# Dual-arm dental implant robot on a cart

## Who needs it
Implant clinics, supplied by dental equipment dealers. Surgeons want sockets drilled to plan without holding the handpiece. The cart is wheeled to the chair. One arm drills and the other carries a camera that watches the jaw.

## Volume and maker
- 100 carts a year.
- The maker is a machining and sheet-metal shop with hand assembly. Its edge-tumbling machine takes pieces up to 300 mm.

## What it must do
- Each arm: 500 mm reach, 3 kg at the flange, repeating within 0.1 mm.
- Tool faces to ISO 9409-1-50-4-M6.
- Bur: 2,000 rpm, 0.8 N m peak, 15 N feed force.
- Standard contra-angle handpiece: ISO 3964 coupling, barrel 19.6 mm, 2.35 mm shanks. It comes off without tools for sterilising.

## Table
- Holds a motor console with a 260 × 250 mm footprint and a 16 inch laptop.
- Working surface no higher than 950 mm at its lowest, with at least 250 mm of powered height adjustment.

## Moving it
- Passes a 900 mm doorway.
- At most 190 kg, pushed by one person.
- Does not tip with both arms stretched out the same way at full payload.

## Safety
- Emergency stops at the table and at the foot.
- After a stop or a mains failure, the bur must leave a socket 12 mm deep and must not sink back into it.
- IEC 60601-1, with the patient's side isolated from the mains.

## Surroundings and supply
- Saline spray and daily wiping with disinfectant; arms to IP54.
- 230 V through an IEC C14 inlet, 1,800 W at most.
- An arm must be exchangeable on site.

# The design

**1. What the worst pose asks of the joints**

The hardest static case is an arm held level with 3 kg on a flange 500 mm out. I estimate the links beyond the shoulder at 3.2, 1.6, 0.9, 0.9 and 0.35 kg. The shoulder joint J2 then needs 9.81 × (3.2 × 0.12 + 1.6 × 0.38 + 0.9 × 0.46 + 0.9 × 0.5 + 3.35 × 0.5) = 35 N m. With the forearm level and fully stretched, the elbow needs about 17 N m.

Drilling loads the wrist more than payload does. The bur's line of action passes up to 0.33 m from J4, so 15 N gives 5 N m. When drilling upwards, the weight of tool and last links brings it to about 7 N m. At full stretch the same push loads the elbow with about 18 N m and the shoulder with 36.

**2. Three joint sizes, one pattern**

Each arm has two large joints, one medium and three small. A single size would simplify stock. However, the large joint's bought gear, motor and bearing weigh 0.58 kg more than the small one's. Three of those at the wrist add 8 N m at J2, making 43 N m against a rating of 37.

| Joint | Motor × 100 × 75 % | Needed |
|---|---|---|
| Large | 37 N m | 36 |
| Medium | 22 N m | 18 |
| Small | 7.5 N m | 7 |

**3. Strain wave gears round a hollow shaft**

A planetary gear with 3 arcminutes of play would move the flange 0.5 mm at 575 mm, five times the repeatability allowed. I take 100 to 1 strain wave sets, each behind one crossed roller bearing that also carries the tilting load.

- A tube with a 6 mm bore runs through each motor, so the harness stays inside the arm.
- The tube also carries a magnet ring that reports the output angle. An optical disc on the motor shaft has 1,150 lines, or 4,600 counts a turn. That is 8 µm at 575 mm.
- Eight M3 screws clamp the large output. At about 3 kN each and a friction of 0.15 they hold 43 N m, less than the 56 N m peak. Diamond-coated shims raise the friction to 0.5.

**4. Stopping with the bur in bone**

A disc brake holds without play but takes its own length on every shaft. I use a pin that drops between the eight arms of a star. The solenoid fits in the 12 mm between end plate and drive board. The price is up to an eighth of a turn of the motor, or 0.45° at the joint. Four arms would double both.

So the pins only park the arm. On a stop or a mains failure the motors stay live, draw the bur 25 mm back along its axis, and lose power after 1 s. A 3 kJ buffer feeds both arms at full current for 3,000 / (2 × 48 × 12) = 2.6 s.

**5. Placing two arms on a narrow table**

An upright shoulder sweeps a radius of about 175 mm. Two upright arms would need feet some 350 mm apart, and the table is 314 mm wide. The drill arm therefore stands on top of a bracket, and the camera arm lies on the bracket's end face with its first axis level.

One block of 6061 is milled to carry both seats, because the camera measures for the drill. A welded bracket would need its seats machined after welding anyway.

**6. A lift without play**

With both arms stretched forward, the column sees about 230 N m. Its slide pads lie at two levels 195 mm apart. Play of 0.1 mm between them would move a bur 800 mm away by 0.4 mm. A bought desk column usually has guides that cannot be reset, so I use two aluminium extrusions with twelve acetal pads on screwed adjusters. One pad of each opposed pair is sprung with 220 N.

The loaded pad carries 230 / 0.195 + 220 = 1.4 kN, or 3.2 MPa. Lifting some 72 kg against 5 kN of pad force at a friction of 0.2 takes 1.7 kN. The actuator gives 2.5 kN, and its screw locks itself.

**7. Weight low and at the handle end**

The base is a 15 mm steel plate on four 100 mm castors. Controllers and transformer stand at the handle end. Both stretched arms tip the cart with about 140 N m over the front wheels. The remaining 132 kg hold it with at least 370 N m.

**8. A handpiece that leaves for the steriliser**

A force sensor sits between flange and holder. The micromotor stays in its sleeve, and a slit collet grips the handpiece barrel. Half a turn of a fluted nut frees it. One plain M5 cap screw clamps the sleeve to its stem and is tightened to 2.5 N m with a key, for about 2.4 kN. It stays shut when handpieces are changed.

**9. Keeping saline out**

Every seam between an arm's links is a spigot in a socket, held by six radial M3 screws under a rubber band. Turning seams add a PTFE ring pressed by foam. Caps close on foam gaskets. A rubber strip seals table top to bracket, and the table's beam has six drains.

**Making it at 100 a year**

- Joint housings (400, 200 and 600 a year): cast A356, bored. A core forms the hollow branch beside the motor, which saves milling a deep pocket round the motor's seat.
- Caps: moulded PP, with 5° draft.
- Foot, arm tubes, flanges, disc and magnet hubs: turned 6061.
- Motor shafts: turned C45. Bearing and wave-generator seats are ground in one holding.
- Table frame: 3 mm S235, laser cut, bent and welded with 8 mm plates.
- Covers of table, tower and cabinet: bent 2 mm steel halves that close from two sides.
- Edges: bracket, beam and covers exceed 300 mm and are brushed; tower lids and brake stars are tumbled.
- Bought: gear sets, bearings, motors, encoders, controllers, actuator, handpiece set, force sensor, camera electronics.

**Cables**

Each arm takes one 48 V pair and one bus pair, passed from drive board to drive board. Trunks climb a cable chain beside the column. Motor hose, sensor lead and camera lead hang outside. Inside the arms runs only separated low voltage, no mains.

**Assembly and service**

1. Bond stator and rotor; fit shaft, end plate and brake.
2. Mesh the gear on the bench and slide it over the wave generator.
3. Build the base. Lower the outer column over the backed-off pads and set them with a key.
4. Add electrics, covers, table frame and bracket.
5. Bolt on the feet and join the arms outward, feeding the harness.
6. Plug in the boards, close the caps, fit the tools, calibrate.

To exchange an arm, take off its tool with the outside leads, part one plug under the bracket and remove four M6 screws. Two dowels locate the next one. Three screws open a cap and show the drive board.

**Check against the brief**

- Reach 500 mm: met. The last wrist joint gets 542 mm from the shoulder axis.
- Payload 3 kg: not shown. With the flange 500 mm out and the payload's centre on it, J2 takes 35 of 37 N m and the camera arm's level J1 about 36, on estimated weights. A centre 50 mm further out adds 1.5 N m and overloads that J1. At the full 575 mm both are at or over their rating. The large joints need stronger motors before release, and the buyer must still say how far out the payload's centre lies. The camera itself weighs about 0.3 kg.
- Repeatability 0.1 mm: to be tested.
- Tool faces: met, with four M6 on 50 mm, a 31.5 mm centring bore and a 6 mm pin.
- Bur: speed met, 40,000 / 20 = 2,000 rpm. The torque, 0.055 × 20 × 0.75 = 0.8 N m, has no margin on an assumed efficiency and must be measured at the bur.
- Feed force 15 N: open, with 7 of 7.5 N m at J4 and, drilling upwards at full stretch, about 36 of 37 N m at J2. Links and tool must be weighed, and both joints' torque measured.
- Handpiece: met, with an ISO 3964 coupling, a 19.6 mm collet and 2.35 mm shanks. Off without tools: met, by half a turn of the nut.
- Table: met for console and laptop. The table reaches 363 mm from the column's middle to the handle end, since 297 mm would leave the laptop overhanging by 66 mm. The longer end costs some 2 kg. The laptop's front is flush with the table's.
- Height: met, 859 to 1,159 mm.
- Doorway: met. The base is 680 mm wide, about 800 with castors swung out.
- Mass: met by estimate, 162 to 172 kg of 190. The first cart must be weighed, and pushed by one person over a door sill.
- Tipping: met by estimate, 140 against 370 N m.
- Emergency stops: met, one on the table and one on the foot pedal.
- Bur stays out: missed at full stretch. There the bur lies up to 0.79 m from J2, 0.55 m from J3 and 0.33 m from J4, and 0.45° at each lets it sink 6.2 + 4.3 + 2.6 = 13.1 mm, just more than the 25 − 12 = 13 mm that are free. So drilling must be planned closer in: the planning software must refuse poses whose drops add up to more than 13 mm, a limit that isn't in the model yet. In the usual drilling pose I estimate 5.5 mm from J2 and J3 and 2 mm from J4, which leaves 25 − 7.5 = 17.5 mm. J5, up to 0.31 m from the bur, can take another 2.4 mm. A brake star with four arms would leave 25 − 15 = 10 mm there, and the bur would sink 2 mm back into the socket. Between eight arms the pin has only some 2 mm of play, and whether it always catches has to be tested.
- IEC 60601-1: missed, since nothing yet stops an arm that meets a hand or a face. The rest of it and IP54: to be tested. Saline and disinfectant: open. The bracket is bare aluminium in the model and must be anodised; the ABS top and NBR bands need a wiping test. Everything behind the mains inlet is fed through a medical isolation transformer.
- Supply: met. At most 1,625 W of load runs at once, since the lift works only with arms parked and drill locked. That leaves 175 W for transformer losses, which at some 5 % are about 85 W.
- Arm exchange: met, with one plug, four M6 screws and two dowels. The new arm must then be calibrated to the other.

Known weak spots: the joints have no hard stops or torque sensors, so planning software must keep the arms off each other and the cart. That does not guard a hand or a face in their way, and this need is missed: the controllers' safety boards must stop an arm when its motor current shows contact, and the threshold and the speed it allows have to be worked out and tested before release. The model has neither yet. The holder screw must be tightened with its key, since finger-tight it can slip. It is a plain cap screw, because a knurled head would make fingers alone seem enough.

design.py (build123d, millimetres) builds the pieces and their assembly, and ends with product, the parts list, where each made piece names the folder of its shop programs. Part 1 of 5:

FILE: design.py
import math
from collections import defaultdict, namedtuple
from types import SimpleNamespace

from build123d import *


# ---- Arm: the distances between its six axes
SHOULDER_HEIGHT = 151.9  # J2 over the foot's face
SHOULDER_OFFSET = 119.8  # upper arm beside J1
UPPER_ARM = 243.65
ELBOW_OFFSET = 92.8  # the forearm steps back
FOREARM = 213.25
WRIST = 85.35  # J4 to J5, and J5 to J6
FLANGE_REACH = 81.9
DRILL_POSE = (192, 202, 103, 209.5, 85.5, 180)
CAMERA_POSE = (8.5, 221.5, -53, 156, 85.5, 90)
ELBOW_SWING = 160  # each way from the stretched arm: the joint itself has 360, but further on wrist 1 meets the shoulder
RATIO = 100

# ---- Seams: a spigot in a socket, held by radial countersunk screws under a rubber band
BAND_W, BAND_T, BAND_WALL = 8, 1.5, 1.8  # its seat is BAND_T deep
SOCKET_WALL, SOCKET_DEPTH, SPIGOT = 4.5, BAND_W, 7.7
SEAM_GAP, SLIDE_T = 0.6, 0.5  # a PTFE ring lies in each turning seam
SEAM_RIM, SEAM_RECESS, SEAM_FOAM = 1.2, 0.9, 1.5  # a foam ring in the housing's mouth presses it on the socket, and takes up the tolerances of the gear's stack
SEAM_SCREWS, SEAM_SCREW_L, SEAM_SINK, SEAM_SCREW_AT = 6, 10, 6.8, 4
FIT, BOND, SPIGOT_PLAY = 0.02, 0.05, 0.08  # play on the diameter of located seats, of bonded ones, and of the seams, which their screws draw tight
PIN_FLOAT = 1.5  # of two dowels, the second stands in a slot that is so much longer than wide
LEAD_IN, REAMER_LEAD = 0.4, 0.5

# ---- What all joints share. Heights count from the end plate's underside
BALL_BORE, BALL_D, BALL_W, BALL_INNER, BALL_OUTER = 15, 24, 5, 17.9, 21.1  # bearing 6802
BALL_SEAT, BALL_LIP, BALL_SHOULDER = 15.01, 21.6, 17.5  # the seat is ground to m5
REAR_BALL_Z, PRELOAD_WASHER, PRELOAD_H, PRELOAD_LIP = -1.5, (20.6, 23.7), 0.8, 1  # the front bearing locates the shaft; the rear one slides in its seat under a wave washer
STATOR_SLOT, SLOT_LINER = 3.4, 0.2  # insulating paper lies between the windings and each flank of a slot
SHAFT_BORE, SHAFT_END, SHAFT_FLAT, SHAFT_TOP = 11, 14.5, 6.6, 10.1
CAM_SEAT = SHAFT_END - FIT  # the wave generator is rigid on the shaft: its seat is ground in one holding with the bearings' seats
STEADY_D, STEADY_W, SEAL_W = 12, 3.5, 3  # in the shaft's end: a bearing MR128 that steadies the wire tube, and under it the lip seal that keeps the gear's grease in
SHIM_T = 0.15  # diamond-coated shims on both faces of the output bearing's inner ring raise the friction from 0.15 to 0.5
WIRE_TUBE_D, WIRE_TUBE_BORE, WIRE_TUBE_END, WIRE_TUBE_FLAT, WIRE_TUBE_TOP = 10, 6, 8, 3.7, 17.2
WIRE_TUBE_SEAT, WIRE_TUBE_PRESS = 12, 0.03
HUB_T, HUB_THREAD, HUB_PILOT = 5, 4.4, 2
BUSH_BORE, BUSH_L, BUSH_FLANGE = 6, 5, (10.5, 6)  # it guards the twisting harness from the edges of hub and output flange
TOP_BUSH_BORE, TOP_BUSH_FLANGE = 5, (11, 0.8)  # and this one from those of tube and board
PLATE_T, PLATE_HUB_D, PLATE_HUB_T, STAR_ROOM = 3, 33, 9.5, 26
STAR_Z, STAR_T, STAR_TIP, STAR_ROOT, STAR_ARM, STAR_ARMS = 6.1, 1.2, 12.2, 10.3, (2, 4.6), 8  # the arms widen outward, so that they can't wedge the pin back
STAR_BORE, STAR_SPRING = 15.3, (15.4, 18.4)  # the star is clamped between a wave spring and a circlip, and slips when its pin drops in at speed
CIRCLIP_SLOT = 1.1  # its groove, for DIN 471 15 x 1
EXTERNAL_CIRCLIP_T = 1  # ring thickness
EXTERNAL_CIRCLIP_LUG = 3.6  # height of the lugs, across the ring
EXTERNAL_CIRCLIP_B = 2.2  # ring's width opposite the gap
EXTERNAL_CIRCLIP_HOLE = 1.7  # plier holes
EXTERNAL_CIRCLIP_WIDE = 3.4  # width of a lug, along the ring
EXTERNAL_CIRCLIP_GROOVE = 14.3  # groove diameter
EXTERNAL_CIRCLIP_GAP = 3.3  # gap between the lugs, fitted
CIRCLIP_TOP = STAR_Z + STAR_T + EXTERNAL_CIRCLIP_T
DISC_BORE, DISC_D, DISC_T, DISC_Z, DISC_TRACK = 26.4, 32, 0.6, 11.5, 14.7
DISC_HUB_WEB, DISC_HUB_SPIGOT, DISC_HUB_BORE = 0.8, 6, 10
STEADY_TOP = SHAFT_TOP - DISC_HUB_SPIGOT - 0.1
MAGNET_BORE, MAGNET_D, MAGNET_Z, MAGNET_T, MAGNET_READ = 10, 24, 11.4, 3, 9.8  # its reader lies on top of the board, over the ring's face
MAGNET_HUB_D, MAGNET_HUB_TOP, MAGNET_SCREW_Z = 13.4, 18, 16
SOLENOID_ANGLE, SOLENOID_R, SOLENOID, SOLENOID_EARS, SOLENOID_EAR_T, SOLENOID_STROKE = 120, 22.6, (12, 10, 8), 7.3, 1.5, 1.8
PIN_D, PIN_PLAY, PIN_TIP, PIN_Z, PLUNGER = 3, 0.04, 12.9, 7, (4, 7)  # the brake's pin runs in the end plate's rim, which takes its load close behind the star
LEAD_ANGLE, LEAD_HOLE, LEAD_BORE, LEAD_ROOM = 240, 4.5, 3.3, 6
POST_ANGLES, POST_AF, BOARD_POST, BOARD_T, BOARD_HOLE = (60, 180, 300), 5.5, 12, 1.6, 14.4
Plug = namedtuple("Plug", "length width height")  # what stands out of its side-entry header; all are keyed and latch
MICRO_FIT_4, NANO_FIT_4, NANO_FIT_3, GH_4, GH_2 = Plug(7.5, 12.8, 5.2), Plug(7.5, 10.2, 5.2), Plug(7.5, 7.7, 5.2), Plug(2.5, 6.2, 4), Plug(2.5, 3.7, 4)
HEADER_PEGS = {MICRO_FIT_4: (4.8, 4.7, 3), NANO_FIT_4: (3.3, 7.5, 1.7), NANO_FIT_3: (3.3, 5, 1.7)}  # how far behind its mouth, how far apart, and their holes
HARNESS = (("red", 1.6), ("black", 1.6), ("grey", 1.8))  # PTFE: two cores of 0.75 mm2, and the twisted pair of the bus
WRIST_HARNESS = (("red", 1.4), ("black", 1.4), ("grey", 1.8))  # from J3 on the cores are AWG 20, 0.5 mm2, which both Micro-Fit and Nano-Fit contacts take
HARNESS_BEND, HARNESS_LOOP, HARNESS_ARCH = 6.4, 7, 5.8  # radii of its bends and of its loop on the board, and its height over the board
TIE_W, TIE_T, TIE_SPAN, TIE_HOLE = 2.5, 1, 6.6, 2.8  # the tie that takes its twist before the plug
SLIP_RING_D, SLIP_RING_H, TOOL_HEADER = 18, 5.5, (278, 20.8)  # at J6; angle and radius of its header, for 12 V and the bus
NOTCH_W = 10  # the harness passes the end plate on the side of the branch
GASKET_T, GASKET_GAP, GASKET_REBATE, GASKET_RIM = 3, 0.8, 1.2, 1  # self-adhesive closed-cell EPDM foam, in a rebate of the housing; the cap squeezes it by a third, drawn half into each face
CAP_WALL, CAP_DRAFT, CAP_LIP, CAP_LIP_H, CAP_POCKET = 2, 5, 0.9, 2.6, 6.8


def joint_size(**given):
    """One size of joint. Z runs along its axis toward the cap, from where the branch's axis (X) crosses it."""
    s = SimpleNamespace(**given)
    s.neck_r = s.r - 0.5
    s.seat_r = s.r - BAND_T
    s.socket_r = s.seat_r - SOCKET_WALL
    s.race_z = s.end + 0.5
    s.boss_z = s.race_z + s.race_w
    s.spline_z = s.boss_z + s.cup
    s.wall_z = s.spline_z + s.spline_w
    s.ball_z = s.wall_z + 1.5
    s.coil_z = s.ball_z + BALL_W + s.coil_gap
    s.stack_z = s.coil_z + s.coil
    s.coil_r = s.motor_d / 2 - s.motor_rim
    s.lead_r = s.coil_r - 1.6
    s.plate_z = s.stack_z + s.stack + s.coil + 0.9
    s.board_z = s.plate_z + PLATE_T + BOARD_POST
    s.harness_x = (s.sleeve_r + s.bore_r) / 2
    s.post_z = s.board_z + BOARD_T + s.post
    s.hub_z = s.boss_z + s.boss_t + HUB_T
    s.web_z = s.boss_z + s.boss_t + HUB_THREAD - s.boss_screw
    return s


# The first line of each size is its outside; gear set, output bearing, motor and posts follow
LARGE = joint_size(name="Large", r=45, end=-61.4, branch=57.8, top=54, rim=31, slope=18, crown=7, blend=5,
                   gear=20, spline_d=70, spline_w=7.5, spline_pcd=62, spline_n=12, pitch_d=50.8, cup=21.3, gear_screw=45,
                   boss_d=32, boss_t=3.5, boss_bore=16, boss_pcd=24, boss_n=8, boss_screw=30, race_d=78, race_w=13, race_mid=52,
                   motor_d=60, stack=10, coil=4.5, coil_gap=4.3, motor_rim=1.8, gap_d=43, rotor_bore=33, slots=18,
                   bore_r=41.8, sleeve_r=35, post_r=37, post=18, plug_r=27, plug=MICRO_FIT_4,
                   gear_nm=40, motor_nm=0.5, amps=7, spring=250, rated=37, peak=56, speed=180, grams=(130, 56, 84, 68, 70, 54))
MEDIUM = joint_size(name="Medium", r=37.5, end=-47, branch=47.5, top=50, rim=28.5, slope=19, crown=6, blend=3,
                    gear=17, spline_d=60, spline_w=6.5, spline_pcd=54, spline_n=12, pitch_d=43.2, cup=21.4, gear_screw=40,
                    boss_d=27.2, boss_t=3, boss_bore=11, boss_pcd=19, boss_n=6, boss_screw=25, race_d=66, race_w=10, race_mid=44,
                    motor_d=50, stack=10, coil=4, coil_gap=0.8, motor_rim=1.6, gap_d=35, rotor_bore=26, slots=18,
                    bore_r=34.6, sleeve_r=30.4, post_r=30, post=8, plug_r=21, plug=MICRO_FIT_4,
                    gear_nm=24, motor_nm=0.3, amps=5, spring=150, rated=22, peak=28, speed=180, grams=(75, 30, 45, 50, 47, 38))
SMALL = joint_size(name="Small", r=32, end=-39.75, branch=45, top=44.5, rim=27.5, slope=13, crown=6, blend=5,
                   gear=14, spline_d=50, spline_w=6, spline_pcd=44, spline_n=6, pitch_d=35.6, cup=18.5, gear_screw=35,
                   boss_d=23, boss_t=2.5, boss_bore=11, boss_pcd=17, boss_n=6, boss_screw=20, race_d=55, race_w=8, race_mid=35,
                   motor_d=40, stack=8, coil=3.6, coil_gap=0.8, motor_rim=1.5, gap_d=25.5, rotor_bore=17, slots=12,
                   bore_r=29.2, sleeve_r=25, post_r=24.5, post=6, plug_r=16.5, plug=NANO_FIT_4,
                   gear_nm=7.8, motor_nm=0.1, amps=3, spring=50, rated=7.5, peak=12, speed=360, grams=(45, 18, 27, 30, 30, 22))
SIZES = (LARGE, MEDIUM, SMALL)

# ---- Foot, tubes, forearm bend and tool flange
FOOT_D, FOOT_RIM, FOOT_SLOPE, FOOT_BORE = 128, 8, 22, 72
FOOT_H = SHOULDER_HEIGHT + LARGE.end - SEAM_GAP
FOOT_PCD, FOOT_SEAT, FOOT_COUNTERBORE, FOOT_PIN, FOOT_PIN_DEPTH = 110, 6, 11.5, 5, 6  # four M6 and two pins
FOOT_EARTH_R, FOOT_EARTH_ANGLE, FOOT_EARTH_POCKET = 41, 135, (11, 5.5)  # the earth lug lies in a pocket of the sole
UPPER_TUBE_D, UPPER_TUBE_WALL, UPPER_TUBE_BORE = 66, 3, 51
UPPER_TUBE_L = UPPER_ARM - LARGE.branch - MEDIUM.branch
BEND_UP, BEND_OUT, BEND_WALL = ELBOW_OFFSET + MEDIUM.end - SEAM_GAP, 49, 5
FORE_TUBE_D, FORE_TUBE_BORE = 53, 42
FORE_TUBE_L = FOREARM - BEND_OUT - SMALL.branch
FLANGE_D, FLANGE_PCD, FLANGE_PILOT, FLANGE_PILOT_DEPTH, FLANGE_PIN = 63, 50, 31.5, 6.5, 6  # ISO 9409-1-50-4-M6
FLANGE_COUNTERBORE = 10.5
FLANGE_L = FLANGE_REACH + SMALL.end - SEAM_GAP
FLANGE_ROOM_D, FLANGE_FLOOR = 42, 14
TOOL_SOCKET_Z, TOOL_SOCKET_FLAT, SOCKET_THREAD = 22, 30, 10  # M8 socket with eight pins, screwed in by M10 x 0.75
ARM_PLUG_D, ARM_PLUG_L, ARM_PLUG_CLIP = 16, 95, 70  # the plug pair under the bracket

# ---- Drill tool. Z = 0 is the flange's face, and the tool hangs toward -Z
ADAPTER_NECK, ADAPTER_T, ADAPTER_SEAT = 3, 14, 8
ADAPTER_GAPS, ADAPTER_GAP_R, ADAPTER_GAP_W = [(20, 4), (66, 48), (156, 48), (246, 48), (336, 4)], 30.5, 8  # start and sweep of the gaps between its pads
SENSOR_D, SENSOR_H, SENSOR_PCD, SENSOR_PILOT = 61, 32, 48, 20
STEM_Z = -ADAPTER_T - SENSOR_H
STEM_BASE, STEM_BASE_T, STEM_T, STEM_SCREWS = (28, 32), 4, 13, (16, 22)
HOLDER_X = 46  # the handpiece's axis beside J6
LUG_R, LUG_W, LUG_TOP, LUG_END, LUG_SCREW_Z = 20, 13, -80, -108, -94
LUG_PINS = (LUG_SCREW_Z + 9, LUG_SCREW_Z - 9)
STEM_PAD, STEM_SLOT = 9, ((8, -57), (16.5, -70), 5)
STEM_PINS, SENSOR_PIN_ANGLE, SENSOR_PIN_IN, SENSOR_PIN_OUT = (11, -11), 75, 4.5, 3.5  # dowels on both faces of the sensor
SLEEVE_D, SLEEVE_TOP, SLEEVE_END, SLEEVE_THREAD, SLEEVE_THREAD_L = 27, -58.5, -143, 26, 11
SLEEVE_SLOT = (6, -82, -116)
MOTOR_D, MOTOR_END, MOTOR_NECK, COUPLING_D = 22, -120, 15, 9.86  # ISO 3964 coupling
TOP_NUT_D, TOP_NUT_TOP, TOP_NUT_END = 33, -53, -69
NOSE_NUT_D, NOSE_NUT_TOP, NOSE_NUT_END = 30, -130, -149
NOSE_SHOULDER, NOSE_FLOOR, NOSE_BORE = NOSE_NUT_TOP + 1, SLEEVE_END - 1.8, 20.5  # the nut stays clear of both, and so bears on the collet alone
NOSE_GROOVE = (NOSE_NUT_TOP - 8, NOSE_NUT_TOP - 9.5, 0.8)
COLLET_D, COLLET_TOP, COLLET_END, COLLET_NOSE, COLLET_SLIT = 23.4, -138, -146, 1, 2
COLLET_SEAT_D, COLLET_TAPER = 23, 10  # the cone in the sleeve's mouth, and its angle to the axis
INDEX_NOSE, INDEX_NOSE_R = (2, 3, 1.5), 8  # ISO 3964 with light: a nose on the handpiece drops into a slot of the motor and sets the swivel
NUT_FLUTES, NUT_FLUTE_D, NUT_FLUTE_DEPTH, NUT_RELIEF = 6, 8, 1, 2.5
HANDPIECE_D, HANDPIECE_KNEE, HANDPIECE_ANGLE, HANDPIECE_NECK = 17, -187, 24, 35
HANDPIECE_BODY_D, HANDPIECE_BODY_END = 19.6, -145  # its barrel round the coupling
HANDPIECE_RINGS = (-152, -164, -167, -170)  # the seam of its sleeve, and its grip
BUR_D, BUR_REACH = 2.35, 23  # ISO 1797 shank

# ---- Camera, in the same frame
MOUNT_NECK, MOUNT_D, MOUNT_T, MOUNT_SEAT = 8, 80, 12, 6
CAMERA_D, CAMERA_WALL, CAMERA_END, CAMERA_FLANGE_D, CAMERA_FLANGE_T, CAMERA_PCD = 64, 4, -65, 77, 2, 71
BEZEL_D, BEZEL_T, WINDOW_D, WINDOW_T = 52, 5, 26, 2
BEZEL_RECESS, LAMP_WINDOW, LAMP_WINDOW_T = 1.5, (30, 41), 1  # the lamp has a glass ring of its own, and a web of the bezel keeps its light from the lens
LAMP_BOARD, LAMP_BOARD_T, LEDS, LED_R, LED_HOLE = (28, 44), 1.2, 8, 17.75, 4.5  # each LED stands in a hole of the bezel, which their board shuts from behind
CAMERA_LEAD_Z, CAMERA_SLOT_Z, CAMERA_FLAT, CAMERA_FLAT_Z = -42, -38, 30.2, -22
CAMERA_NOTCH = (22, 32.3)  # width and floor of the notches between the four lugs of mount and shell
IMAGER, IMAGER_PCD, IMAGER_POST, IMAGER_PLUG = 36, 39, 8, Plug(5, 7, 6)

# ---- Arm bracket. Its origin lies under the drill arm's X, in the table's middle plane and underside
BRACKET_X, BRACKET_LEFT, BRACKET_RIGHT, BRACKET_H = -461, -75, 72, 137
BRACKET_FRONT, BRACKET_WEB, BRACKET_WING, BRACKET_CORNER = -215, 97, 164, 12
BRACKET_CHEEKS, BRACKET_LIP, BRACKET_NOSE, BRACKET_ROOF, BRACKET_STEP = (11, 15), 118, 112, 102, -182
BRACKET_LEDGE, BRACKET_KNEE, BRACKET_FILLET, BRACKET_EDGE = 50, 72, 10.5, 1.5
DRILL_ARM_Y, CAMERA_ARM_Z, FOOT_RECESS = -122, 68, 3
BRACKET_BOLTS = [(y, z) for y in (-68, 68) for z in (24, 86)]
BRACKET_PINS = [(-45, 55), (45, 55)]
BRACKET_WAY = (0, 58, 36)  # y, z and diameter of the cables' way into the table; a trunk's plug passes it beside the other leads
WELL_EXIT, WELL_EXIT_D = (-24, -76), 22  # from under the drill arm's foot down into the cable room
ARM_PLUGS = [(-10, -50), (-46, -50)]  # x and y at which the plug pairs of drill arm and camera arm begin, under the roof of the cable room
WEB_PLUGS, WEB_SCREW = [(0, 52), (22, 62)], (48, 60)  # x and z of the sockets for camera and force sensor, and of the screw for the room's equipotential lead
SPOT_FACE_D, SPOT_FACE_Y = 22, 0.5 - BRACKET_WEB  # round each socket

# ---- Table. Its origin lies over the column's middle, in its underside
TABLE_Z, TABLE_H, TABLE_HALF, TABLE_RIGHT, TABLE_CORNER = 766, 129, 157, 363, 18  # its right end is flush with the laptop's
TABLE_LEFT = BRACKET_X + BRACKET_RIGHT
TOP_T, TOP_EDGE = 14, 10
TOP_SEAL = (2 * TABLE_HALF - 2, BRACKET_H - BRACKET_EDGE - TABLE_H)  # a rubber strip between top and bracket keeps spilt saline out
TOP_SEAL_T, TOP_SEAL_GAP = 1, 0.8
DRAINS, DRAIN_D = [(x, y) for x in (-360, -140, 260) for y in (-100, 100)], 8  # in the beam's floor
SHROUD_T, SHROUD_FLANGE, SHROUD_HOLE, SHROUD_RADII = 2, 48, 5, (2, 4)  # each side is a channel, screwed over and under the beam; inner radii of its upper and lower bend
SHROUD_FLANGE_END = TABLE_RIGHT - TABLE_CORNER - 3 * SHROUD_T  # a relief parts the flanges from the rolled corner
BEAM_T, BEAM_HALF, BEAM_LIP, END_PLATE_T = 3, 134, 26, 8
HEAD_PLATE = (176, 250)
RIB_X, RIB_H = 58, 40  # two cross ribs lead the arms' moment from the beam's walls into the column
BEAM_RIGHT, BEAM_H = TABLE_RIGHT - SHROUD_T, TABLE_H - SHROUD_T
TOP_SCREWS = [(x, y) for x in (-270, -110, 200, 300) for y in (-118, 118)]  # through the top and the shrouds' upper flanges; those of the lower flanges lie under them
HANDLE_Z, HANDLE_T, HANDLE_EDGE, HANDLE_SCREWS = 98, 22, 4, (-95, -35, 35, 95)
PANEL_X, PANEL_Z, PANEL = 200, 61, (106, 112)
PANEL_KEY, PANEL_KEYS_AT, PANEL_SLOT = (30, 13), (29, 33), (16, 2, -52)
KEY_AT, GLAND_AT = (-108, 31), (-55, 70)  # y and z on the table's end
STOP_AT, STOP_WAY = (-335, 80), 50  # x and z of the stop button, on the rear side beside the arms, and its way through the beam
SWITCH_HOLE, SWITCH_STEM, CONTACT_BLOCK, SWITCH_DEPTH = 22.3, 22, (38, 28), 47  # of key switch and stop button, behind the panel
CONSOLE_AT, CONSOLE_W = (-192, -152), 260
LAPTOP_AT, LAPTOP, LAPTOP_LEAN = (171, -157), (384, 266, 20), 4

# ---- Lifting column and base
COLUMN, COLUMN_WALL, COLUMN_L, COLUMN_PORTS = (170, 112), 4, 566, (152, 94)
COLUMN_RIBS = (38, 26)  # from the middle of the long and the short side
POST, POST_WALL, POST_L, POST_CHAMFER, POST_PORTS = (150, 92), 4, 560, 16, (96, 76)  # the inner profile
PAD_D, PAD_T, PAD_PEG, PAD_PEG_L, PAD_SPREAD, PAD_LEVELS = 26, 2.4, 8, 5.3, 46, (340, 535)
PAD_SHIM, PAD_SPRING, PAD_SPRING_H = (8, 14, 0.5), (8.2, 18, 0.5), 0.8  # one pad of each opposed pair lies on a shim and a disc spring
ADJUSTER_THREAD, ADJUSTER_L, ADJUSTER_FLANGE, ADJUSTER_KEY = 14, 8, (22, 1.3), 4  # each pad sits in a plug M14 x 1, which goes at least 1 in and 2 out
PAD_KEY_HOLE, COLUMN_KEY_HOLE = 4.8, 6  # the key reaches it through the outer column and the pad
PAD_GAP = (COLUMN[0] - POST[0]) / 2 - COLUMN_WALL
LIFT = (-50, 250)
ACTUATOR_D, ACTUATOR_L, ACTUATOR_ROD, ACTUATOR_FOOT = 52, 520, 28, (84, 56, 8)
CHAIN_AT, CHAIN, CHAIN_PITCH, CHAIN_WALL = (-114, 50), (50, 35), 30, 4
CHAIN_BEND, CHAIN_LOOP_Z, CHAIN_END_Z = 55, 280, 470  # its loop, and its fixed end on the tower's wall
CHAIN_LANES = (-15.2, -7.6, -0.8, 8.2, 15.2, 3.7)  # across it: two trunks, two network leads, mains and earth
BUNDLE_D, BUNDLE_Z, BUNDLE_CLIPS = 19, 505, (-30, 70)  # the cables from there along the tower's front wall
P_CLIP_W, P_CLIP_T, P_CLIP_SCREW = 12, 1.4, 16
P_CLIP_LEGS = 2 * P_CLIP_T
CASTOR_D, CASTOR_W, CASTOR_H, CASTOR_TRAIL, CASTOR_PLATE, CASTOR_HOLES = 100, 32, 128, 38, (100, 85, 3), (80, 60)
CASTORS = [(x, y) for x in (-330, 360) for y in (-290, 290)]
BASE_T, BASE_EDGE = 15, 0.5  # its thickness, and the chamfer round both faces and at the holes' lower mouths
BASE_TOP = CASTOR_H + BASE_T
COVER_T, COVER_FLANGE, COVER_CORNER, COVER_GAP, CLINCH_HOLE, STUD_HOLE = 2, 22, 8, 0.1, 5.4, 4
TOWER_X, TOWER, TOWER_LID_T = -4, (288, 224, 446), 3
TOWER_SIDE_SCREW, LID_NOTCH = (54, 439), (5, 9)  # y and z on the tower's left side; the lid's notches at the column's ribs
LID_SEAM, LID_PLAY = CHAIN_AT[1], 2.5  # the lid is parted behind the column's middle, and closes round column and chain from front and rear
CABINET_X, CABINET, DECK_T = 276, (268, 480, 328), 14
CABLE_PORT_Z, CABLE_PORT = 300, (60, 32)
CONTROLLER, CONTROLLERS = (105, 250, 280), [(CABINET_X - 55, 92), (CABINET_X + 55, 92)]
TRANSFORMER_AT, TRANSFORMER, TRANSFORMER_BOX = (CABINET_X, -140), (190, 100), (70, 40, 30)
TRANSFORMER_CLAMP, TRANSFORMER_PAD_T, TRANSFORMER_Z = (9, 100), 2, 1.7  # its plate and pads; a pad when free, and when squeezed
TRANSFORMER_BOX_Y = (TRANSFORMER_CLAMP[1] + TRANSFORMER_BOX[1]) / 2 + 2
INLET_AT, INLET, COVER_EARTH_AT = (-150, 130), (27.5, 47.5), (-190, 75)  # y and z on the cabinet's end
LIFT_DRIVER_AT, SWITCH_AT, LIFT_LEAD_AT = (185, 0), (-235, -50), (33, 0)
RELAY_AT, SUPPLY_AT = (175, 76), (-270, 76)
TABLE_UNIT, SMALL_UNIT, UNIT_FEET = (130, 80, 36), (110, 56, 36), 6
TABLE_UNITS = {"Lift driver": (LIFT_DRIVER_AT, TABLE_UNIT), "Network switch": (SWITCH_AT, TABLE_UNIT), "Safety relay": (RELAY_AT, SMALL_UNIT), "Laptop supply": (SUPPLY_AT, SMALL_UNIT)}
DESK_HOLE = (-42, 85, 25.2)  # x, y and diameter of the way for the leads of console and laptop
GLAND_HOLE, LEAD_WAY = 12.2, 12  # for a gland M12, and for a grommet
DESK_LEADS = [(-4.5, 0, 5), (3, 3.5, 4), (3, -3.5, 3), (-2, 6, 3), (-2, -6, 3)]  # x, y and diameter in the gland: the console's mains, the laptop's network and supply, the console's start and its answer
PEDAL_AT, PEDAL = (-470, 0), (190, 220, 42)
ROBOT_PEDAL_AT, ROBOT_PEDAL, PEDAL_STOP_AT = (-620, -250), (200, 190, 16), (60, 55, 60)
CABINET_GLANDS = [(-110, 250), (-150, 250)]
BASE_EARTHS = {"inlet": (378, -70, -90), "front tower": (104, -45, -90), "rear tower": (104, 45, 90), "table": (124, -20, -90)}  # x, y and heading of each lug, by where its wire leads
TABLE_EARTHS = {"base": (-125, -10, 90), "bracket": (-350, -35, 90), "lift driver": (150, -95, 0)}
TOWER_EARTH_AT, BRACKET_EARTH_AT = (108, 75), (35, -30)  # x and z on the tower's walls; x and y under the roof of the bracket's cable room
BUFFER, BUFFER_AT = (150, 120, 60), (150, 215)  # the 48 V buffer, upright on the cabinet's inner wall over the transformer
INLET_DEPTH, LUG_T, LUG_MOUTH, NUT_H = 28, 0.8, (16, 0, 2.2), 3.2  # of the mains inlet, a ring terminal and a nut M4
CLIP_REACH, CLIP_PEG, CLIP_T, CLIP_SKIRT = 13, 5.8, 2, 5.6  # a lead's clip, under a cap screw
CLIPS = {"drill J6": 180, "camera J3": 300, "camera J2": 60}

# ---- Helpers
UP, DOWN = (0, 0, 1), (0, 0, -1)
ON = (Align.CENTER, Align.CENTER, Align.MIN)
UNDER = (Align.CENTER, Align.CENTER, Align.MAX)
PITCH = {2: 0.4, 3: 0.5, 4: 0.7, 5: 0.8, 6: 1, 8: 1.25, 12: 1.75, SOCKET_THREAD: 0.75, ADJUSTER_THREAD: 1}  # ISO metric coarse, but for sockets and adjusters
Bore = namedtuple("Bore", "at along d depth thread sink reamed", defaults=(0, 0, False))


def polar(r, angle, z=0):
    return (r * math.cos(math.radians(angle)), r * math.sin(math.radians(angle)), z)


def spaced(count, first=0):
    return [first + k * 360 / count for k in range(count)]


def grid(across, at=(0, 0)):
    return [(at[0] + i * across[0] / 2, at[1] + j * across[1] / 2) for i in (-1, 1) for j in (-1, 1)]


def tapped(at, along, d, thread):
    """A blind thread, drilled three pitches deeper."""
    return Bore(at, along, d, thread + 3 * PITCH[d], thread)


def cut_holes(holes):
    """Cuts plain, countersunk, reamed and tapped holes into the piece that is being built."""
    alike = defaultdict(list)
    for hole in holes:
        alike[hole[2:]].append(Plane(hole.at, z_dir=hole.along))
    for (d, depth, thread, sink, reamed), planes in alike.items():
        with Locations(*planes):
            Cylinder(d / 2, thread or depth, align=ON, mode=Mode.SUBTRACT)
            if 0 < thread < depth:
                Cylinder((d - PITCH[d]) / 2, depth, align=ON, mode=Mode.SUBTRACT)
            if reamed:  # the drill goes ahead of the reamer
                r, end = round(d - 0.2, 1) / 2, depth + REAMER_LEAD
                add(turned([(0, 0), (r, 0), (r, end), (0, end + 0.6 * r)]), mode=Mode.SUBTRACT)
            if sink:
                Cone(sink / 2, d / 2, (sink - d) / 2, align=ON, mode=Mode.SUBTRACT)


def pin_slot(at, along, into, d):
    """The slot for the second of two dowels: it fits across, and is long toward the first."""
    with BuildSketch(Plane(at, along, into)) as slot:
        SlotOverall(d + PIN_FLOAT, d + FIT)
    return slot.sketch


def outline(corners, plane=Plane.XY):
    """A face from its corners (u, v); a third number rounds that corner, or chamfers it if it is negative."""
    with BuildSketch() as face:
        with BuildLine():
            Polyline(*[c[:2] for c in corners], close=True)
        make_face()
        for u, v, size in (c for c in corners if len(c) > 2 and c[2]):
            corner = face.vertices().sort_by_distance((u, v, 0))[0]
            fillet(corner, size) if size > 0 else chamfer(corner, -size)
    return plane * face.sketch


def turned(corners, holes=()):
    """A body turned about Z from its half section (r, z), with its holes."""
    with BuildPart() as body:
        revolve(outline(corners, Plane.XZ), Axis.Z)
        cut_holes(holes)
    return body.part


def ring(inner, outer, low, high, edge=0):
    """The half section of a plain ring, from its diameters."""
    return [(inner / 2, low, -edge), (outer / 2, low, -edge), (outer / 2, high, -edge), (inner / 2, high, -edge)]


def socket_section(s, z):
    """A socket that opens upward at z: from under the band's seat, over its end, to its floor."""
    return [(s.seat_r, z - BAND_W), (s.seat_r, z), (s.socket_r, z, -LEAD_IN), (s.socket_r, z - SOCKET_DEPTH)]


def seam_holes(s, frame, spigot=False):
    """The ring of screw holes at a seam, whose frame lies in the socket's end and looks out of it."""
    r, holes = s.socket_r if spigot else s.seat_r, []
    for angle in spaced(SEAM_SCREWS, 30):
        mouth = Plane(frame * Location(Plane(polar(r, angle, -SEAM_SCREW_AT), z_dir=polar(-1, angle))))
        at, along = tuple(mouth.origin), tuple(mouth.z_dir)
        holes.append(tapped(at, along, 3, 7) if spigot else Bore(at, along, 3.2, SOCKET_WALL + 0.5, sink=SEAM_SINK))
    return holes


# ---- The pieces of a joint, in three sizes
def branch_frame(s):
    return Pos(s.branch, 0, 0) * Rot(0, 90, 0)


def rim_plane(s, lift=0):
    """The slanted face on which the cap sits; it rises toward the branch."""
    return Plane(Pos(0, 0, s.rim) * Rot(0, -s.slope, 0)).offset(lift)


def gear_angles(s):
    return spaced(s.spline_n, 180 / s.spline_n)


def housing_body(s, low, high, reach):
    """Barrel and branch, blended."""
    with BuildPart() as body:
        with Locations((0, 0, -2 * s.r)):
            Cylinder(s.r, 4 * s.r, rotation=(0, 0, 180), align=ON)
        with Locations(Plane.YZ):
            Cylinder(s.neck_r, reach, rotation=(0, 0, 90), align=ON)
        fillet([e for e in body.edges() if e.geom_type not in (GeomType.LINE, GeomType.CIRCLE)], s.blend)
        split(bisect_by=Plane.XY.offset(low))
        split(bisect_by=rim_plane(s, high), keep=Keep.BOTTOM)
    return body.part


def housing_bores(s):
    """Radius, lower and upper end of each bore: output bearing, circular spline, lip, ball bearing, windings, stator, end plate."""
    return [(s.race_d / 2, s.end, s.spline_z + 0.5), (s.spline_d / 2, s.spline_z + 0.5, s.wall_z), (BALL_LIP / 2, s.wall_z, s.ball_z),
            ((BALL_D + FIT) / 2, s.ball_z, s.coil_z - 0.8), (s.coil_r + 0.7, s.coil_z - 0.8, s.stack_z),
            ((s.motor_d + BOND) / 2, s.stack_z, s.plate_z), (s.bore_r, s.plate_z, s.top)]


def branch_room(s, reach):
    """The cored hollow of the branch, round the motor's sleeve; the harness climbs through it to the board."""
    with BuildPart() as room:
        with Locations(Plane.YZ.offset(s.post_r / 2 + 5)):
            Cylinder(s.socket_r - 4, reach - s.post_r / 2 - 5, align=ON)
        revolve(outline([(0, -s.r), (s.race_d / 2 + 3.5, -s.r), (s.race_d / 2 + 3.5, s.spline_z + 2), (s.sleeve_r, s.wall_z + 3),
                         (s.sleeve_r, s.r), (0, s.r)], Plane.XZ), Axis.Z, mode=Mode.SUBTRACT)
    return room.part


def housing_holes(s):
    return ([tapped(polar(s.spline_pcd / 2, a, s.wall_z), UP, 3, 7.5) for a in gear_angles(s)]
            + [tapped(polar(s.post_r, a, s.plate_z), DOWN, 3, 6.5) for a in POST_ANGLES] + seam_holes(s, branch_frame(s)))


def rim_ellipse(s, r):
    """Where a cylinder about the axis meets the slanted rim."""
    with BuildSketch() as face:
        Ellipse(r / math.cos(math.radians(s.slope)), r)
    return face.sketch


def gasket_seat(s):
    return rim_ellipse(s, s.r - GASKET_RIM)


def make_housing(s):
    steps = [corner for r, low, high in housing_bores(s) for corner in ((r, low), (r, high))]
    for mouth in (2, 7, 11):  # lead-ins of the seats for circular spline, ball bearing and stator
        steps[mouth] = (*steps[mouth], -LEAD_IN)
    with BuildPart() as housing:
        add(housing_body(s, s.end, 0, s.branch))
        revolve(outline([(0, s.end), (s.r - SEAM_RIM, s.end), (s.r - SEAM_RIM, s.end + SEAM_RECESS), (s.race_d / 2, s.end + SEAM_RECESS, -LEAD_IN), *steps[1:], (0, s.top)], Plane.XZ),
                Axis.Z, mode=Mode.SUBTRACT)
        extrude(rim_plane(s, -GASKET_REBATE) * gasket_seat(s), GASKET_T, mode=Mode.SUBTRACT)
        add(branch_room(s, s.branch), mode=Mode.SUBTRACT)
        with Locations(branch_frame(s)):
            add(turned(ring(2 * s.seat_r, 2 * s.r + 12, -BAND_W, 1)), mode=Mode.SUBTRACT)
            add(turned([(0, 0), (s.socket_r + LEAD_IN, 0), (s.socket_r, -LEAD_IN), (s.socket_r, -SOCKET_DEPTH), (0, -SOCKET_DEPTH)]), mode=Mode.SUBTRACT)
        cut_holes(housing_holes(s))
    return housing.part


def cap_dome(s, wall):
    """The cap's outside, or the room under it: a drafted cup with a round crown, reaching below the rim. The room's mouth is as narrow as the housing's, so that the rim covers the gasket."""
    low, draft = s.rim - s.r * math.tan(math.radians(s.slope)), math.tan(math.radians(CAP_DRAFT))
    radius = lambda z: s.r + 0.3 - wall - (z - low) * draft
    mouth = [(s.bore_r + 0.3, low - 4), (s.bore_r, low + (radius(low) - s.bore_r) / draft)] if wall else [(radius(low - 4), low - 4)]
    return turned([(0, low - 4), *mouth, (radius(s.top - wall), s.top - wall, s.crown - wall), (0, s.top - wall)])


def cap_outside(s):
    with BuildPart() as cap:
        with Locations((0, 0, s.top)):
            Cylinder(s.r + CAP_LIP, s.top, align=UNDER)
        split(bisect_by=rim_plane(s, GASKET_GAP + CAP_LIP_H), keep=Keep.BOTTOM)  # the bead round the rim
        add(cap_dome(s, 0))
        split(bisect_by=rim_plane(s, GASKET_GAP))
        with Locations(*[polar(s.post_r, a, s.post_z + CAP_WALL) for a in POST_ANGLES]):
            Cone(CAP_POCKET / 2, CAP_POCKET / 2 + 0.3, 10, align=ON, mode=Mode.SUBTRACT)
    return cap.part


def cap_room(s):
    """What the core forms: the hollow round three screw bosses, and their holes."""
    with BuildPart() as room:
        add(cap_dome(s, CAP_WALL))
        with BuildSketch(Plane.XY.offset(s.post_z)):
            with PolarLocations(s.post_r + 5, 3, POST_ANGLES[0]):
                SlotCenterToCenter(10, CAP_POCKET + 3)
        extrude(amount=10, taper=-1.5, mode=Mode.SUBTRACT)
        with Locations(*[polar(s.post_r, a, s.post_z) for a in POST_ANGLES]):
            Cylinder(1.7, CAP_WALL, align=ON)
    return room.part


def make_cap(s):
    with BuildPart() as cap:
        add(cap_outside(s))
        add(cap_room(s), mode=Mode.SUBTRACT)
    return cap.part


def gasket_face(s):
    with BuildSketch() as face:
        add(gasket_seat(s))
        add(rim_ellipse(s, s.bore_r), mode=Mode.SUBTRACT)
    return face.sketch


def make_gasket(s):
    """Drawn at its free thickness."""
    with BuildPart() as gasket:
        extrude(gasket_face(s), GASKET_T)
    return gasket.part


def band_diameter(s):
    """It is stretched on, and so is drawn 0.4 into its seat."""
    return 2 * s.r - 0.2


def make_band(s):
    return turned(ring(band_diameter(s) - 2 * BAND_WALL, band_diameter(s), -BAND_W, 0))


def slide_ring_sizes(s):
    return 2 * s.socket_r + 0.4, 2 * (s.r - SEAM_RIM) - 0.4


def seam_foam_sizes(s):
    return s.race_d + 0.6, slide_ring_sizes(s)[1]


def make_seam_foam(s):
    """Drawn at its free thickness; the seam squeezes it by a third."""
    return turned(ring(*seam_foam_sizes(s), 0, SEAM_FOAM))


def make_slide_ring(s):
    return turned(ring(*slide_ring_sizes(s), 0, SLIDE_T))


def output_flange_section(s):
    """The large one is solid from face to face; the smaller ones have a recess for the screws' heads."""
    r, low, recess = s.socket_r - SPIGOT_PLAY / 2, s.end - SEAM_GAP - SOCKET_DEPTH, s.socket_r - 11.5
    hollow = [(recess, s.web_z), (recess, low)] if s.web_z > low + 1 else []
    return [(s.boss_bore / 2, s.web_z, -0.3), *hollow, (r, low, -LEAD_IN), (r, s.end - 0.3),
            (s.race_mid / 2 - 1, s.end - 0.3), (s.race_mid / 2 - 1, s.race_z), (s.boss_bore / 2, s.race_z, -0.3)]


def boss_holes(s, low, high):
    return [Bore(polar(s.boss_pcd / 2, a, high), DOWN, 3.4, high - low) for a in spaced(s.boss_n)]


def output_flange_holes(s):
    return boss_holes(s, s.web_z, s.race_z) + seam_holes(s, Pos(0, 0, s.end - SEAM_GAP), spigot=True)


def make_output_flange(s):
    return turned(output_flange_section(s), output_flange_holes(s))


def clamp_hub_section(s):
    """It clamps the flexspline's boss, centres boss, bearing and output flange, and carries the wire tube."""
    pilot, face, bore = (s.boss_bore - FIT) / 2, s.boss_z + s.boss_t, WIRE_TUBE_END / 2
    return [(bore, s.race_z - HUB_PILOT, -0.3), (pilot, s.race_z - HUB_PILOT, -0.3), (pilot, face), (s.boss_d / 2, face), (s.boss_d / 2, s.hub_z, -LEAD_IN), (bore, s.hub_z, -0.3)]


def clamp_hub_holes(s):
    return [Bore(polar(s.boss_pcd / 2, a, s.hub_z), DOWN, 3, HUB_T, HUB_T) for a in spaced(s.boss_n)]


def make_clamp_hub(s):
    return turned(clamp_hub_section(s), clamp_hub_holes(s))


SEAL_Z = STEADY_TOP - STEADY_W - SEAL_W


def wire_tube_steps(s):
    """Its lower end, its shoulder on the hub, the start of the seat for seal, bearing and magnet hub, and its upper end."""
    return s.hub_z - WIRE_TUBE_SEAT, s.hub_z, s.plate_z + SEAL_Z - 0.7, s.plate_z + WIRE_TUBE_TOP


def wire_tube_section(s):
    (low, shoulder, step, top), r, bore = wire_tube_steps(s), WIRE_TUBE_D / 2, WIRE_TUBE_BORE / 2
    tight, free = (WIRE_TUBE_END + WIRE_TUBE_PRESS) / 2, (WIRE_TUBE_END - FIT) / 2
    return [(bore, low), (tight, low, -0.3), (tight, shoulder), (r, shoulder), (r, step), (free, step), (free, top, -0.3), (bore, top)]


def make_wire_tube(s):
    with BuildPart() as tube:
        add(turned(wire_tube_section(s)))
        with Locations((WIRE_TUBE_FLAT, 0, s.plate_z + MAGNET_Z + MAGNET_T)):  # the flat for the magnet hub's screw
            Box(1, WIRE_TUBE_END, WIRE_TUBE_END, align=(Align.MIN, Align.CENTER, Align.MIN), mode=Mode.SUBTRACT)
    return tube.part


def gear_holes(s, low, high):
    return [Bore(polar(s.spline_pcd / 2, a, high), DOWN, 3.4, high - low) for a in gear_angles(s)]


def gear_spacer_section(s):
    bore, r = round(s.pitch_d + 2.2) / 2, (s.race_d - 2 * FIT) / 2
    return [(bore, s.boss_z), (r, s.boss_z, -LEAD_IN), (r, s.spline_z, -LEAD_IN), (bore, s.spline_z)]


def make_gear_spacer(s):
    return turned(gear_spacer_section(s), gear_holes(s, s.boss_z, s.spline_z))


def ball_seats(s):
    """The two lengths of the shaft that are ground for its bearings."""
    return [(s.wall_z - 0.5, s.ball_z + BALL_W), (s.plate_z + REAR_BALL_Z, s.plate_z + SHAFT_TOP)]


def circlip_groove(s):
    return s.plate_z + CIRCLIP_TOP - CIRCLIP_SLOT, s.plate_z + CIRCLIP_TOP


def motor_shaft_section(s, stock=0):
    """From below: seats of wave generator, front bearing and rotor, and of rear bearing and brake star; inside, that of seal, steady bearing and disc hub. With stock: as turned."""
    bore, cam, ball, neck = SHAFT_BORE / 2, CAM_SEAT / 2 + stock, BALL_SEAT / 2 + stock, BALL_SHOULDER / 2
    rotor, collar, ((nose, front), (rear, end)), (low, high) = (s.rotor_bore - BOND) / 2, s.rotor_bore / 2 + 1, ball_seats(s), circlip_groove(s)
    upper = [(rotor, s.stack_z + s.stack + 2, -0.3), (neck, s.stack_z + s.stack + 2), (neck, rear)] if rotor > neck else [(rotor, rear)]
    return [(bore, s.spline_z), (cam, s.spline_z, -LEAD_IN - stock), (cam, nose), (ball, nose), (ball, front), (neck, front), (neck, s.coil_z), (collar, s.coil_z),
            (collar, s.stack_z - 2), (rotor, s.stack_z - 2), *upper, (ball, rear), (ball, low), (EXTERNAL_CIRCLIP_GROOVE / 2, low), (EXTERNAL_CIRCLIP_GROOVE / 2, high), (ball, high),
            (ball, end, -0.3 - stock), (STEADY_D / 2, end, -0.3), (STEADY_D / 2, s.plate_z + SEAL_Z), (bore, s.plate_z + SEAL_Z)]


def make_motor_shaft(s):
    with BuildPart() as shaft:
        add(turned(motor_shaft_section(s)))
        with Locations((SHAFT_FLAT, 0, s.spline_z)):  # the flat that drives the wave generator
            Box(3, SHAFT_END, s.spline_w - 0.5, align=(Align.MIN, Align.CENTER, Align.MIN), mode=Mode.SUBTRACT)
    return shaft.part


PRELOAD_Z = REAR_BALL_Z + BALL_W + PRELOAD_H

def end_plate_section(s):
    """From the bottom up: the rear bearing's seat, the lip over its wave washer, and the rim round the brake star."""
    r, seat, lip, room, z = s.bore_r - FIT, (BALL_D + FIT) / 2, PRELOAD_WASHER[0] / 2, STAR_ROOM / 2, s.plate_z
    return [(seat, z + REAR_BALL_Z, -0.3), (seat + 1.3, z + REAR_BALL_Z), (seat + 1.3, z), (r, z, -LEAD_IN), (r, z + PLATE_T), (PLATE_HUB_D / 2, z + PLATE_T), (PLATE_HUB_D / 2, z + PLATE_HUB_T, -0.3),
            (room, z + PLATE_HUB_T), (room, z + PRELOAD_Z + PRELOAD_LIP), (lip, z + PRELOAD_Z + PRELOAD_LIP), (lip, z + PRELOAD_Z), (seat, z + PRELOAD_Z)]


def solenoid_frame(s):
    return Rot(0, 0, SOLENOID_ANGLE) * Pos(SOLENOID_R, 0, s.plate_z + PLATE_T)


def end_plate_holes(s):
    top = s.plate_z + PLATE_T
    return ([Bore(polar(s.post_r, a, top), DOWN, 3.4, PLATE_T) for a in POST_ANGLES] + [Bore(polar(s.lead_r, LEAD_ANGLE, top), DOWN, LEAD_HOLE, PLATE_T)]
            + [Bore(tuple((solenoid_frame(s) * Pos(0, y, 0)).position), DOWN, 2, PLATE_T, PLATE_T) for y in (-SOLENOID_EARS, SOLENOID_EARS)]
            + [Bore(polar(PLATE_HUB_D / 2, SOLENOID_ANGLE, s.plate_z + PIN_Z), polar(-1, SOLENOID_ANGLE), PIN_D, (PLATE_HUB_D - STAR_ROOM) / 2 + 0.2, reamed=True)])


def harness_notch(s):
    with BuildSketch() as notch:
        with Locations((s.sleeve_r - 1.5, 0)):
            RectangleRounded(20, NOTCH_W, 3.5, align=(Align.MIN, Align.CENTER))
    return notch.sketch


def make_end_plate(s):
    with BuildPart() as plate:
        add(turned(end_plate_section(s), end_plate_holes(s)))
        extrude(harness_notch(s), s.top, mode=Mode.SUBTRACT)
        with Locations(polar(s.lead_r, LEAD_ANGLE, s.plate_z + PLATE_T)):  # where the leads' grommet comes close to the rim
            Cylinder(LEAD_ROOM / 2, PLATE_HUB_T, align=ON, mode=Mode.SUBTRACT)
    return plate.part


def flatted_bore():
    with BuildSketch() as bore:
        Circle(SHAFT_END / 2)
        split(bisect_by=Plane.YZ.offset(SHAFT_FLAT + BOND / 2), keep=Keep.BOTTOM)
    return bore.sketch


def brake_star_face():
    with BuildSketch() as star:
        Circle(STAR_ROOT)
        with PolarLocations(0, STAR_ARMS):
            add(outline([(9, -STAR_ARM[0] / 2), (STAR_TIP, -STAR_ARM[1] / 2, 0.4), (STAR_TIP, STAR_ARM[1] / 2, 0.4), (9, STAR_ARM[0] / 2)]))
        Circle(STAR_BORE / 2, mode=Mode.SUBTRACT)
    return star.sketch


def make_brake_star():
    with BuildPart() as star:
        extrude(brake_star_face(), STAR_T)
    return star.part


DISC_HUB_TOP = SHAFT_TOP + DISC_HUB_WEB


def disc_hub_section():
    """Its spigot is bonded in the shaft's bore with a retaining compound for 180 C, and shuts the steady bearing in; heat tightens it. The code disc lies on its ledge, round a register."""
    bore, spigot, inner, low = DISC_HUB_BORE / 2, (STEADY_D - BOND) / 2, MAGNET_D / 2 + 0.4, SHAFT_TOP - DISC_HUB_SPIGOT
    register, r = (DISC_BORE - BOND) / 2, DISC_D / 2
    return [(bore, low), (spigot, low, -0.3), (spigot, SHAFT_TOP), (r, SHAFT_TOP), (r, DISC_Z), (register, DISC_Z), (register, DISC_Z + DISC_T), (inner, DISC_Z + DISC_T),
            (inner, DISC_HUB_TOP), (bore, DISC_HUB_TOP)]


def make_disc_hub():
    return turned(disc_hub_section())


MAGNET_SCREW = Bore((MAGNET_HUB_D / 2, 0, MAGNET_SCREW_Z), (-1, 0, 0), 2, 2.9, 2.9)


def magnet_hub_section():
    """Its lip sits on the wire tube's end, and the magnet lies against its neck. With its screw loosened it lifts off, and the gear can be drawn out."""
    bore, lip, spigot, neck, face = WIRE_TUBE_END / 2, WIRE_TUBE_BORE / 2, (MAGNET_BORE - BOND) / 2, MAGNET_HUB_D / 2, MAGNET_Z + MAGNET_T
    return [(bore, MAGNET_Z, -0.2), (spigot, MAGNET_Z, -0.2), (spigot, face), (neck, face), (neck, MAGNET_HUB_TOP, -0.3), (lip, MAGNET_HUB_TOP), (lip, WIRE_TUBE_TOP), (bore, WIRE_TUBE_TOP)]


def make_magnet_hub():
    return turned(magnet_hub_section(), [MAGNET_SCREW])


def headers(s):
    """The mouths of the headers on top of the board, with X pointing out of them. The tool's is on the small board only."""
    mouth = lambda angle, r, along, turn=90: Rot(0, 0, angle) * Pos(r, along, BOARD_T) * Rot(0, 0, turn)
    return SimpleNamespace(outer=mouth(0, s.plug_r, -4), inner=mouth(SOLENOID_ANGLE, s.plug_r, -4), motor=mouth(214, s.post_r - 3.5, 2.4),
                           brake=mouth(140, s.post_r - 0.4, -2.4, -90), tool=mouth(*TOOL_HEADER, 0, 180))


def lead_notches(s):
    """Where harness, motor leads and brake leads come up past the board's edge, each in line with its plug, and the width of its notch."""
    mouths = headers(s)
    return [(mouth * Pos(plug.length + bend, aside, -BOARD_T), width)
            for mouth, plug, bend, aside, width in ((mouths.outer, s.plug, HARNESS_BEND - 0.7, -3.5, 6.5), (mouths.motor, NANO_FIT_3, 4.6, 1, 5.5), (mouths.brake, GH_2, 3, 0.5, 3.5))]


def harness_loop(s, angle):
    """A place on the loop that the harness makes from the inner plug toward the axis, with X along the harness."""
    return headers(s).inner * Pos(s.plug.length, HARNESS_LOOP, 0) * Rot(0, 0, angle) * Pos(0, -HARNESS_LOOP, 0)


def tie_holes(s):
    return [(harness_loop(s, 45) * Pos(0, side * TIE_SPAN / 2, -BOARD_T)).position for side in (1, -1)]


def board_face(s):
    with BuildSketch() as board:
        Circle(s.post_r + 4)
        for notch, width in lead_notches(s):
            x, y, _ = notch.position
            with Locations(Pos(x, y) * Rot(0, 0, math.degrees(math.atan2(y, x))) * Pos(10, 0)):
                SlotCenterToCenter(20, width, mode=Mode.SUBTRACT)
        with Locations(*tie_holes(s)):
            Circle(TIE_HOLE / 2, mode=Mode.SUBTRACT)
        Circle(BOARD_HOLE / 2, mode=Mode.SUBTRACT)
    return board.sketch


def make_drive_board(s):
    mouths = headers(s)
    with BuildPart() as board:
        extrude(board_face(s), BOARD_T)
        cut_holes([Bore(polar(s.post_r, a), UP, 3.2, BOARD_T) for a in POST_ANGLES])
        for mouth, plug in ((mouths.outer, s.plug), (mouths.inner, s.plug), (mouths.motor, NANO_FIT_3)):
            behind, apart, d = HEADER_PEGS[plug]
            cut_holes([Bore((mouth * Pos(-behind, side * apart / 2, 0)).position, DOWN, d, BOARD_T) for side in (-1, 1)])
    return board.part


# ---- Bought parts of a joint; teeth and rolling elements are not drawn
def make_circular_spline(s):
    return turned(ring(s.pitch_d + 0.1, s.spline_d - FIT, s.spline_z, s.wall_z, 0.3), gear_holes(s, s.spline_z, s.wall_z))


def make_flexspline(s):
    r, b, z = s.pitch_d / 2 - 0.15, s.boss_d / 2 + 0.5, s.boss_z
    return turned([(s.boss_bore / 2, z), (b, z), (b, z + 0.8), (r - 0.3, z + 0.8, 1.5), (r - 0.3, s.spline_z - 0.5), (r, s.spline_z), (r, s.wall_z - 0.5), (r - 0.8, s.wall_z - 0.5),
                   (r - 0.8, z + 1.3, 1), (b, z + 1.3), (b, z + s.boss_t), (s.boss_bore / 2, z + s.boss_t)], boss_holes(s, z, z + s.boss_t))


def make_wave_generator(s):
    r, top, balls = s.pitch_d / 2 - 1.05, s.wall_z - 0.5, 0.41 * s.pitch_d
    with BuildPart() as cam:
        add(turned([(0, s.spline_z), (r, s.spline_z), (r, top), (balls + 1, top), (balls + 1, top - 1.5), (balls - 1, top - 1.5), (balls - 1, top), (0, top)]))
        extrude(flatted_bore(), s.spline_z, mode=Mode.SUBTRACT)
    return cam.part


def raceway(s, gap):
    r, middle = s.race_mid / 2 + gap, s.race_z + s.race_w / 2
    return [(r, s.race_z), (r, middle - 2), (r - 2, middle), (r, middle + 2), (r, s.boss_z)]


def make_output_bearing_outer(s):
    r = (s.race_d - FIT) / 2
    sinks = [Bore(polar(s.spline_pcd / 2, a, s.race_z), UP, 6, 3.2) for a in gear_angles(s)]
    return turned([*raceway(s, 0.05), (r, s.boss_z, -0.3), (r, s.race_z, -0.3)], gear_holes(s, s.race_z, s.boss_z) + sinks)


def make_output_bearing_inner(s):
    (r, _), *groove, _ = raceway(s, -0.05)
    low, high = s.race_z + SHIM_T, s.boss_z - SHIM_T
    return turned([(r, low), *groove, (r, high), (s.boss_bore / 2, high), (s.boss_bore / 2, low)], boss_holes(s, low, high))


def make_friction_shim(s):
    return turned(ring(s.boss_bore + 0.2, s.boss_d, 0, SHIM_T), boss_holes(s, 0, SHIM_T))


def stator_slots(s, liner):
    with BuildSketch(Plane.XY.offset(s.stack_z)) as slots:
        with PolarLocations(s.gap_d / 2 + 1.3, s.slots):
            Rectangle(s.coil_r - s.gap_d / 2 - 2.8, STATOR_SLOT - 2 * liner, align=(Align.MIN, Align.CENTER))
    return slots.sketch


def make_stator(s):
    with BuildPart() as stator:
        add(turned(ring(s.gap_d, s.motor_d, s.stack_z, s.stack_z + s.stack)))
        extrude(stator_slots(s, 0), s.stack, mode=Mode.SUBTRACT)
    return stator.part


def make_windings(s):
    with BuildPart() as windings:
        for low in (s.coil_z, s.stack_z + s.stack):
            with BuildSketch(Plane.XY.offset(low)):
                Circle(s.coil_r)
                Circle(s.gap_d / 2 + 1.2, mode=Mode.SUBTRACT)
                with PolarLocations(s.coil_r, s.slots):  # between the coils
                    Rectangle(2, 0.8, mode=Mode.SUBTRACT)
            extrude(amount=s.coil)
        extrude(stator_slots(s, SLOT_LINER), s.stack)
    return windings.part


def make_rotor(s):
    return turned(ring(s.rotor_bore, s.gap_d - 1, s.stack_z - 2, s.stack_z + s.stack + 2))


def ball_race(r, middle=BALL_W / 2, deep=0.5):
    """The row of balls is drawn as a bead of the outer ring, which runs in the inner ring's groove."""
    return [(r, middle - 0.8), (r - deep, middle - 0.3), (r - deep, middle + 0.3), (r, middle + 0.8)]


def make_ball_bearing_inner():
    return turned([(BALL_BORE / 2, 0), (BALL_INNER / 2, 0), *ball_race(BALL_INNER / 2), (BALL_INNER / 2, BALL_W), (BALL_BORE / 2, BALL_W)])


def make_ball_bearing_outer():
    seal = BALL_INNER / 2 + 0.05
    return turned([(BALL_OUTER / 2, 0), (BALL_D / 2, 0), (BALL_D / 2, BALL_W), (BALL_OUTER / 2, BALL_W), (BALL_OUTER / 2, BALL_W - 0.3), (seal, BALL_W - 0.3), *reversed(ball_race(seal)),
                   (seal, 0.3), (BALL_OUTER / 2, 0.3)])


def make_preload_washer():
    """A wave washer on the outer ring of the rear bearing, drawn 0.2 into the end plate's lip on which it presses."""
    return turned(ring(*PRELOAD_WASHER, PRELOAD_Z - PRELOAD_H, PRELOAD_Z + 0.2))


def make_shaft_seal():
    """Its lip is drawn 0.1 into the wire tube."""
    lip, r = WIRE_TUBE_END / 2 - 0.1, STEADY_D / 2
    return turned([(lip, SEAL_Z), (lip + 0.8, SEAL_Z), (lip + 1, SEAL_Z + 1.5), (r - 0.8, SEAL_Z + 1.5), (r - 0.8, SEAL_Z), (r, SEAL_Z), (r, SEAL_Z + SEAL_W), (lip + 0.6, SEAL_Z + SEAL_W)])


def make_steady_inner():
    bore, r, low = WIRE_TUBE_END / 2, WIRE_TUBE_END / 2 + 0.7, STEADY_TOP - STEADY_W
    return turned([(bore, low), (r, low), *ball_race(r, low + STEADY_W / 2, 0.3), (r, STEADY_TOP), (bore, STEADY_TOP)])


def make_steady_outer():
    seal, inner, low, top = WIRE_TUBE_END / 2 + 0.75, STEADY_D / 2 - 0.6, STEADY_TOP - STEADY_W, STEADY_TOP
    return turned([(inner, low), (STEADY_D / 2, low), (STEADY_D / 2, top), (inner, top), (inner, top - 0.2), (seal, top - 0.2), *reversed(ball_race(seal, low + STEADY_W / 2, 0.3)),
                   (seal, low + 0.2), (inner, low + 0.2)])


def make_code_disc():
    return turned(ring(DISC_BORE, DISC_D, DISC_Z, DISC_Z + DISC_T))


def make_brake_spring():
    """A wave spring of three turns on the inner ring of the rear bearing, drawn 0.2 into the star on which it presses. Its turns are drawn flat"""
    low, high = REAR_BALL_Z + BALL_W, STAR_Z + 0.2
    with BuildPart() as spring:
        add(turned(ring(*STAR_SPRING, low, high)))
        for turn in (1, 2):
            z = low + turn * (high - low) / 3
            add(turned(ring(STAR_SPRING[0] + 1, STAR_SPRING[1] + 1, z - 0.2, z + 0.2)), mode=Mode.SUBTRACT)
    return spring.part
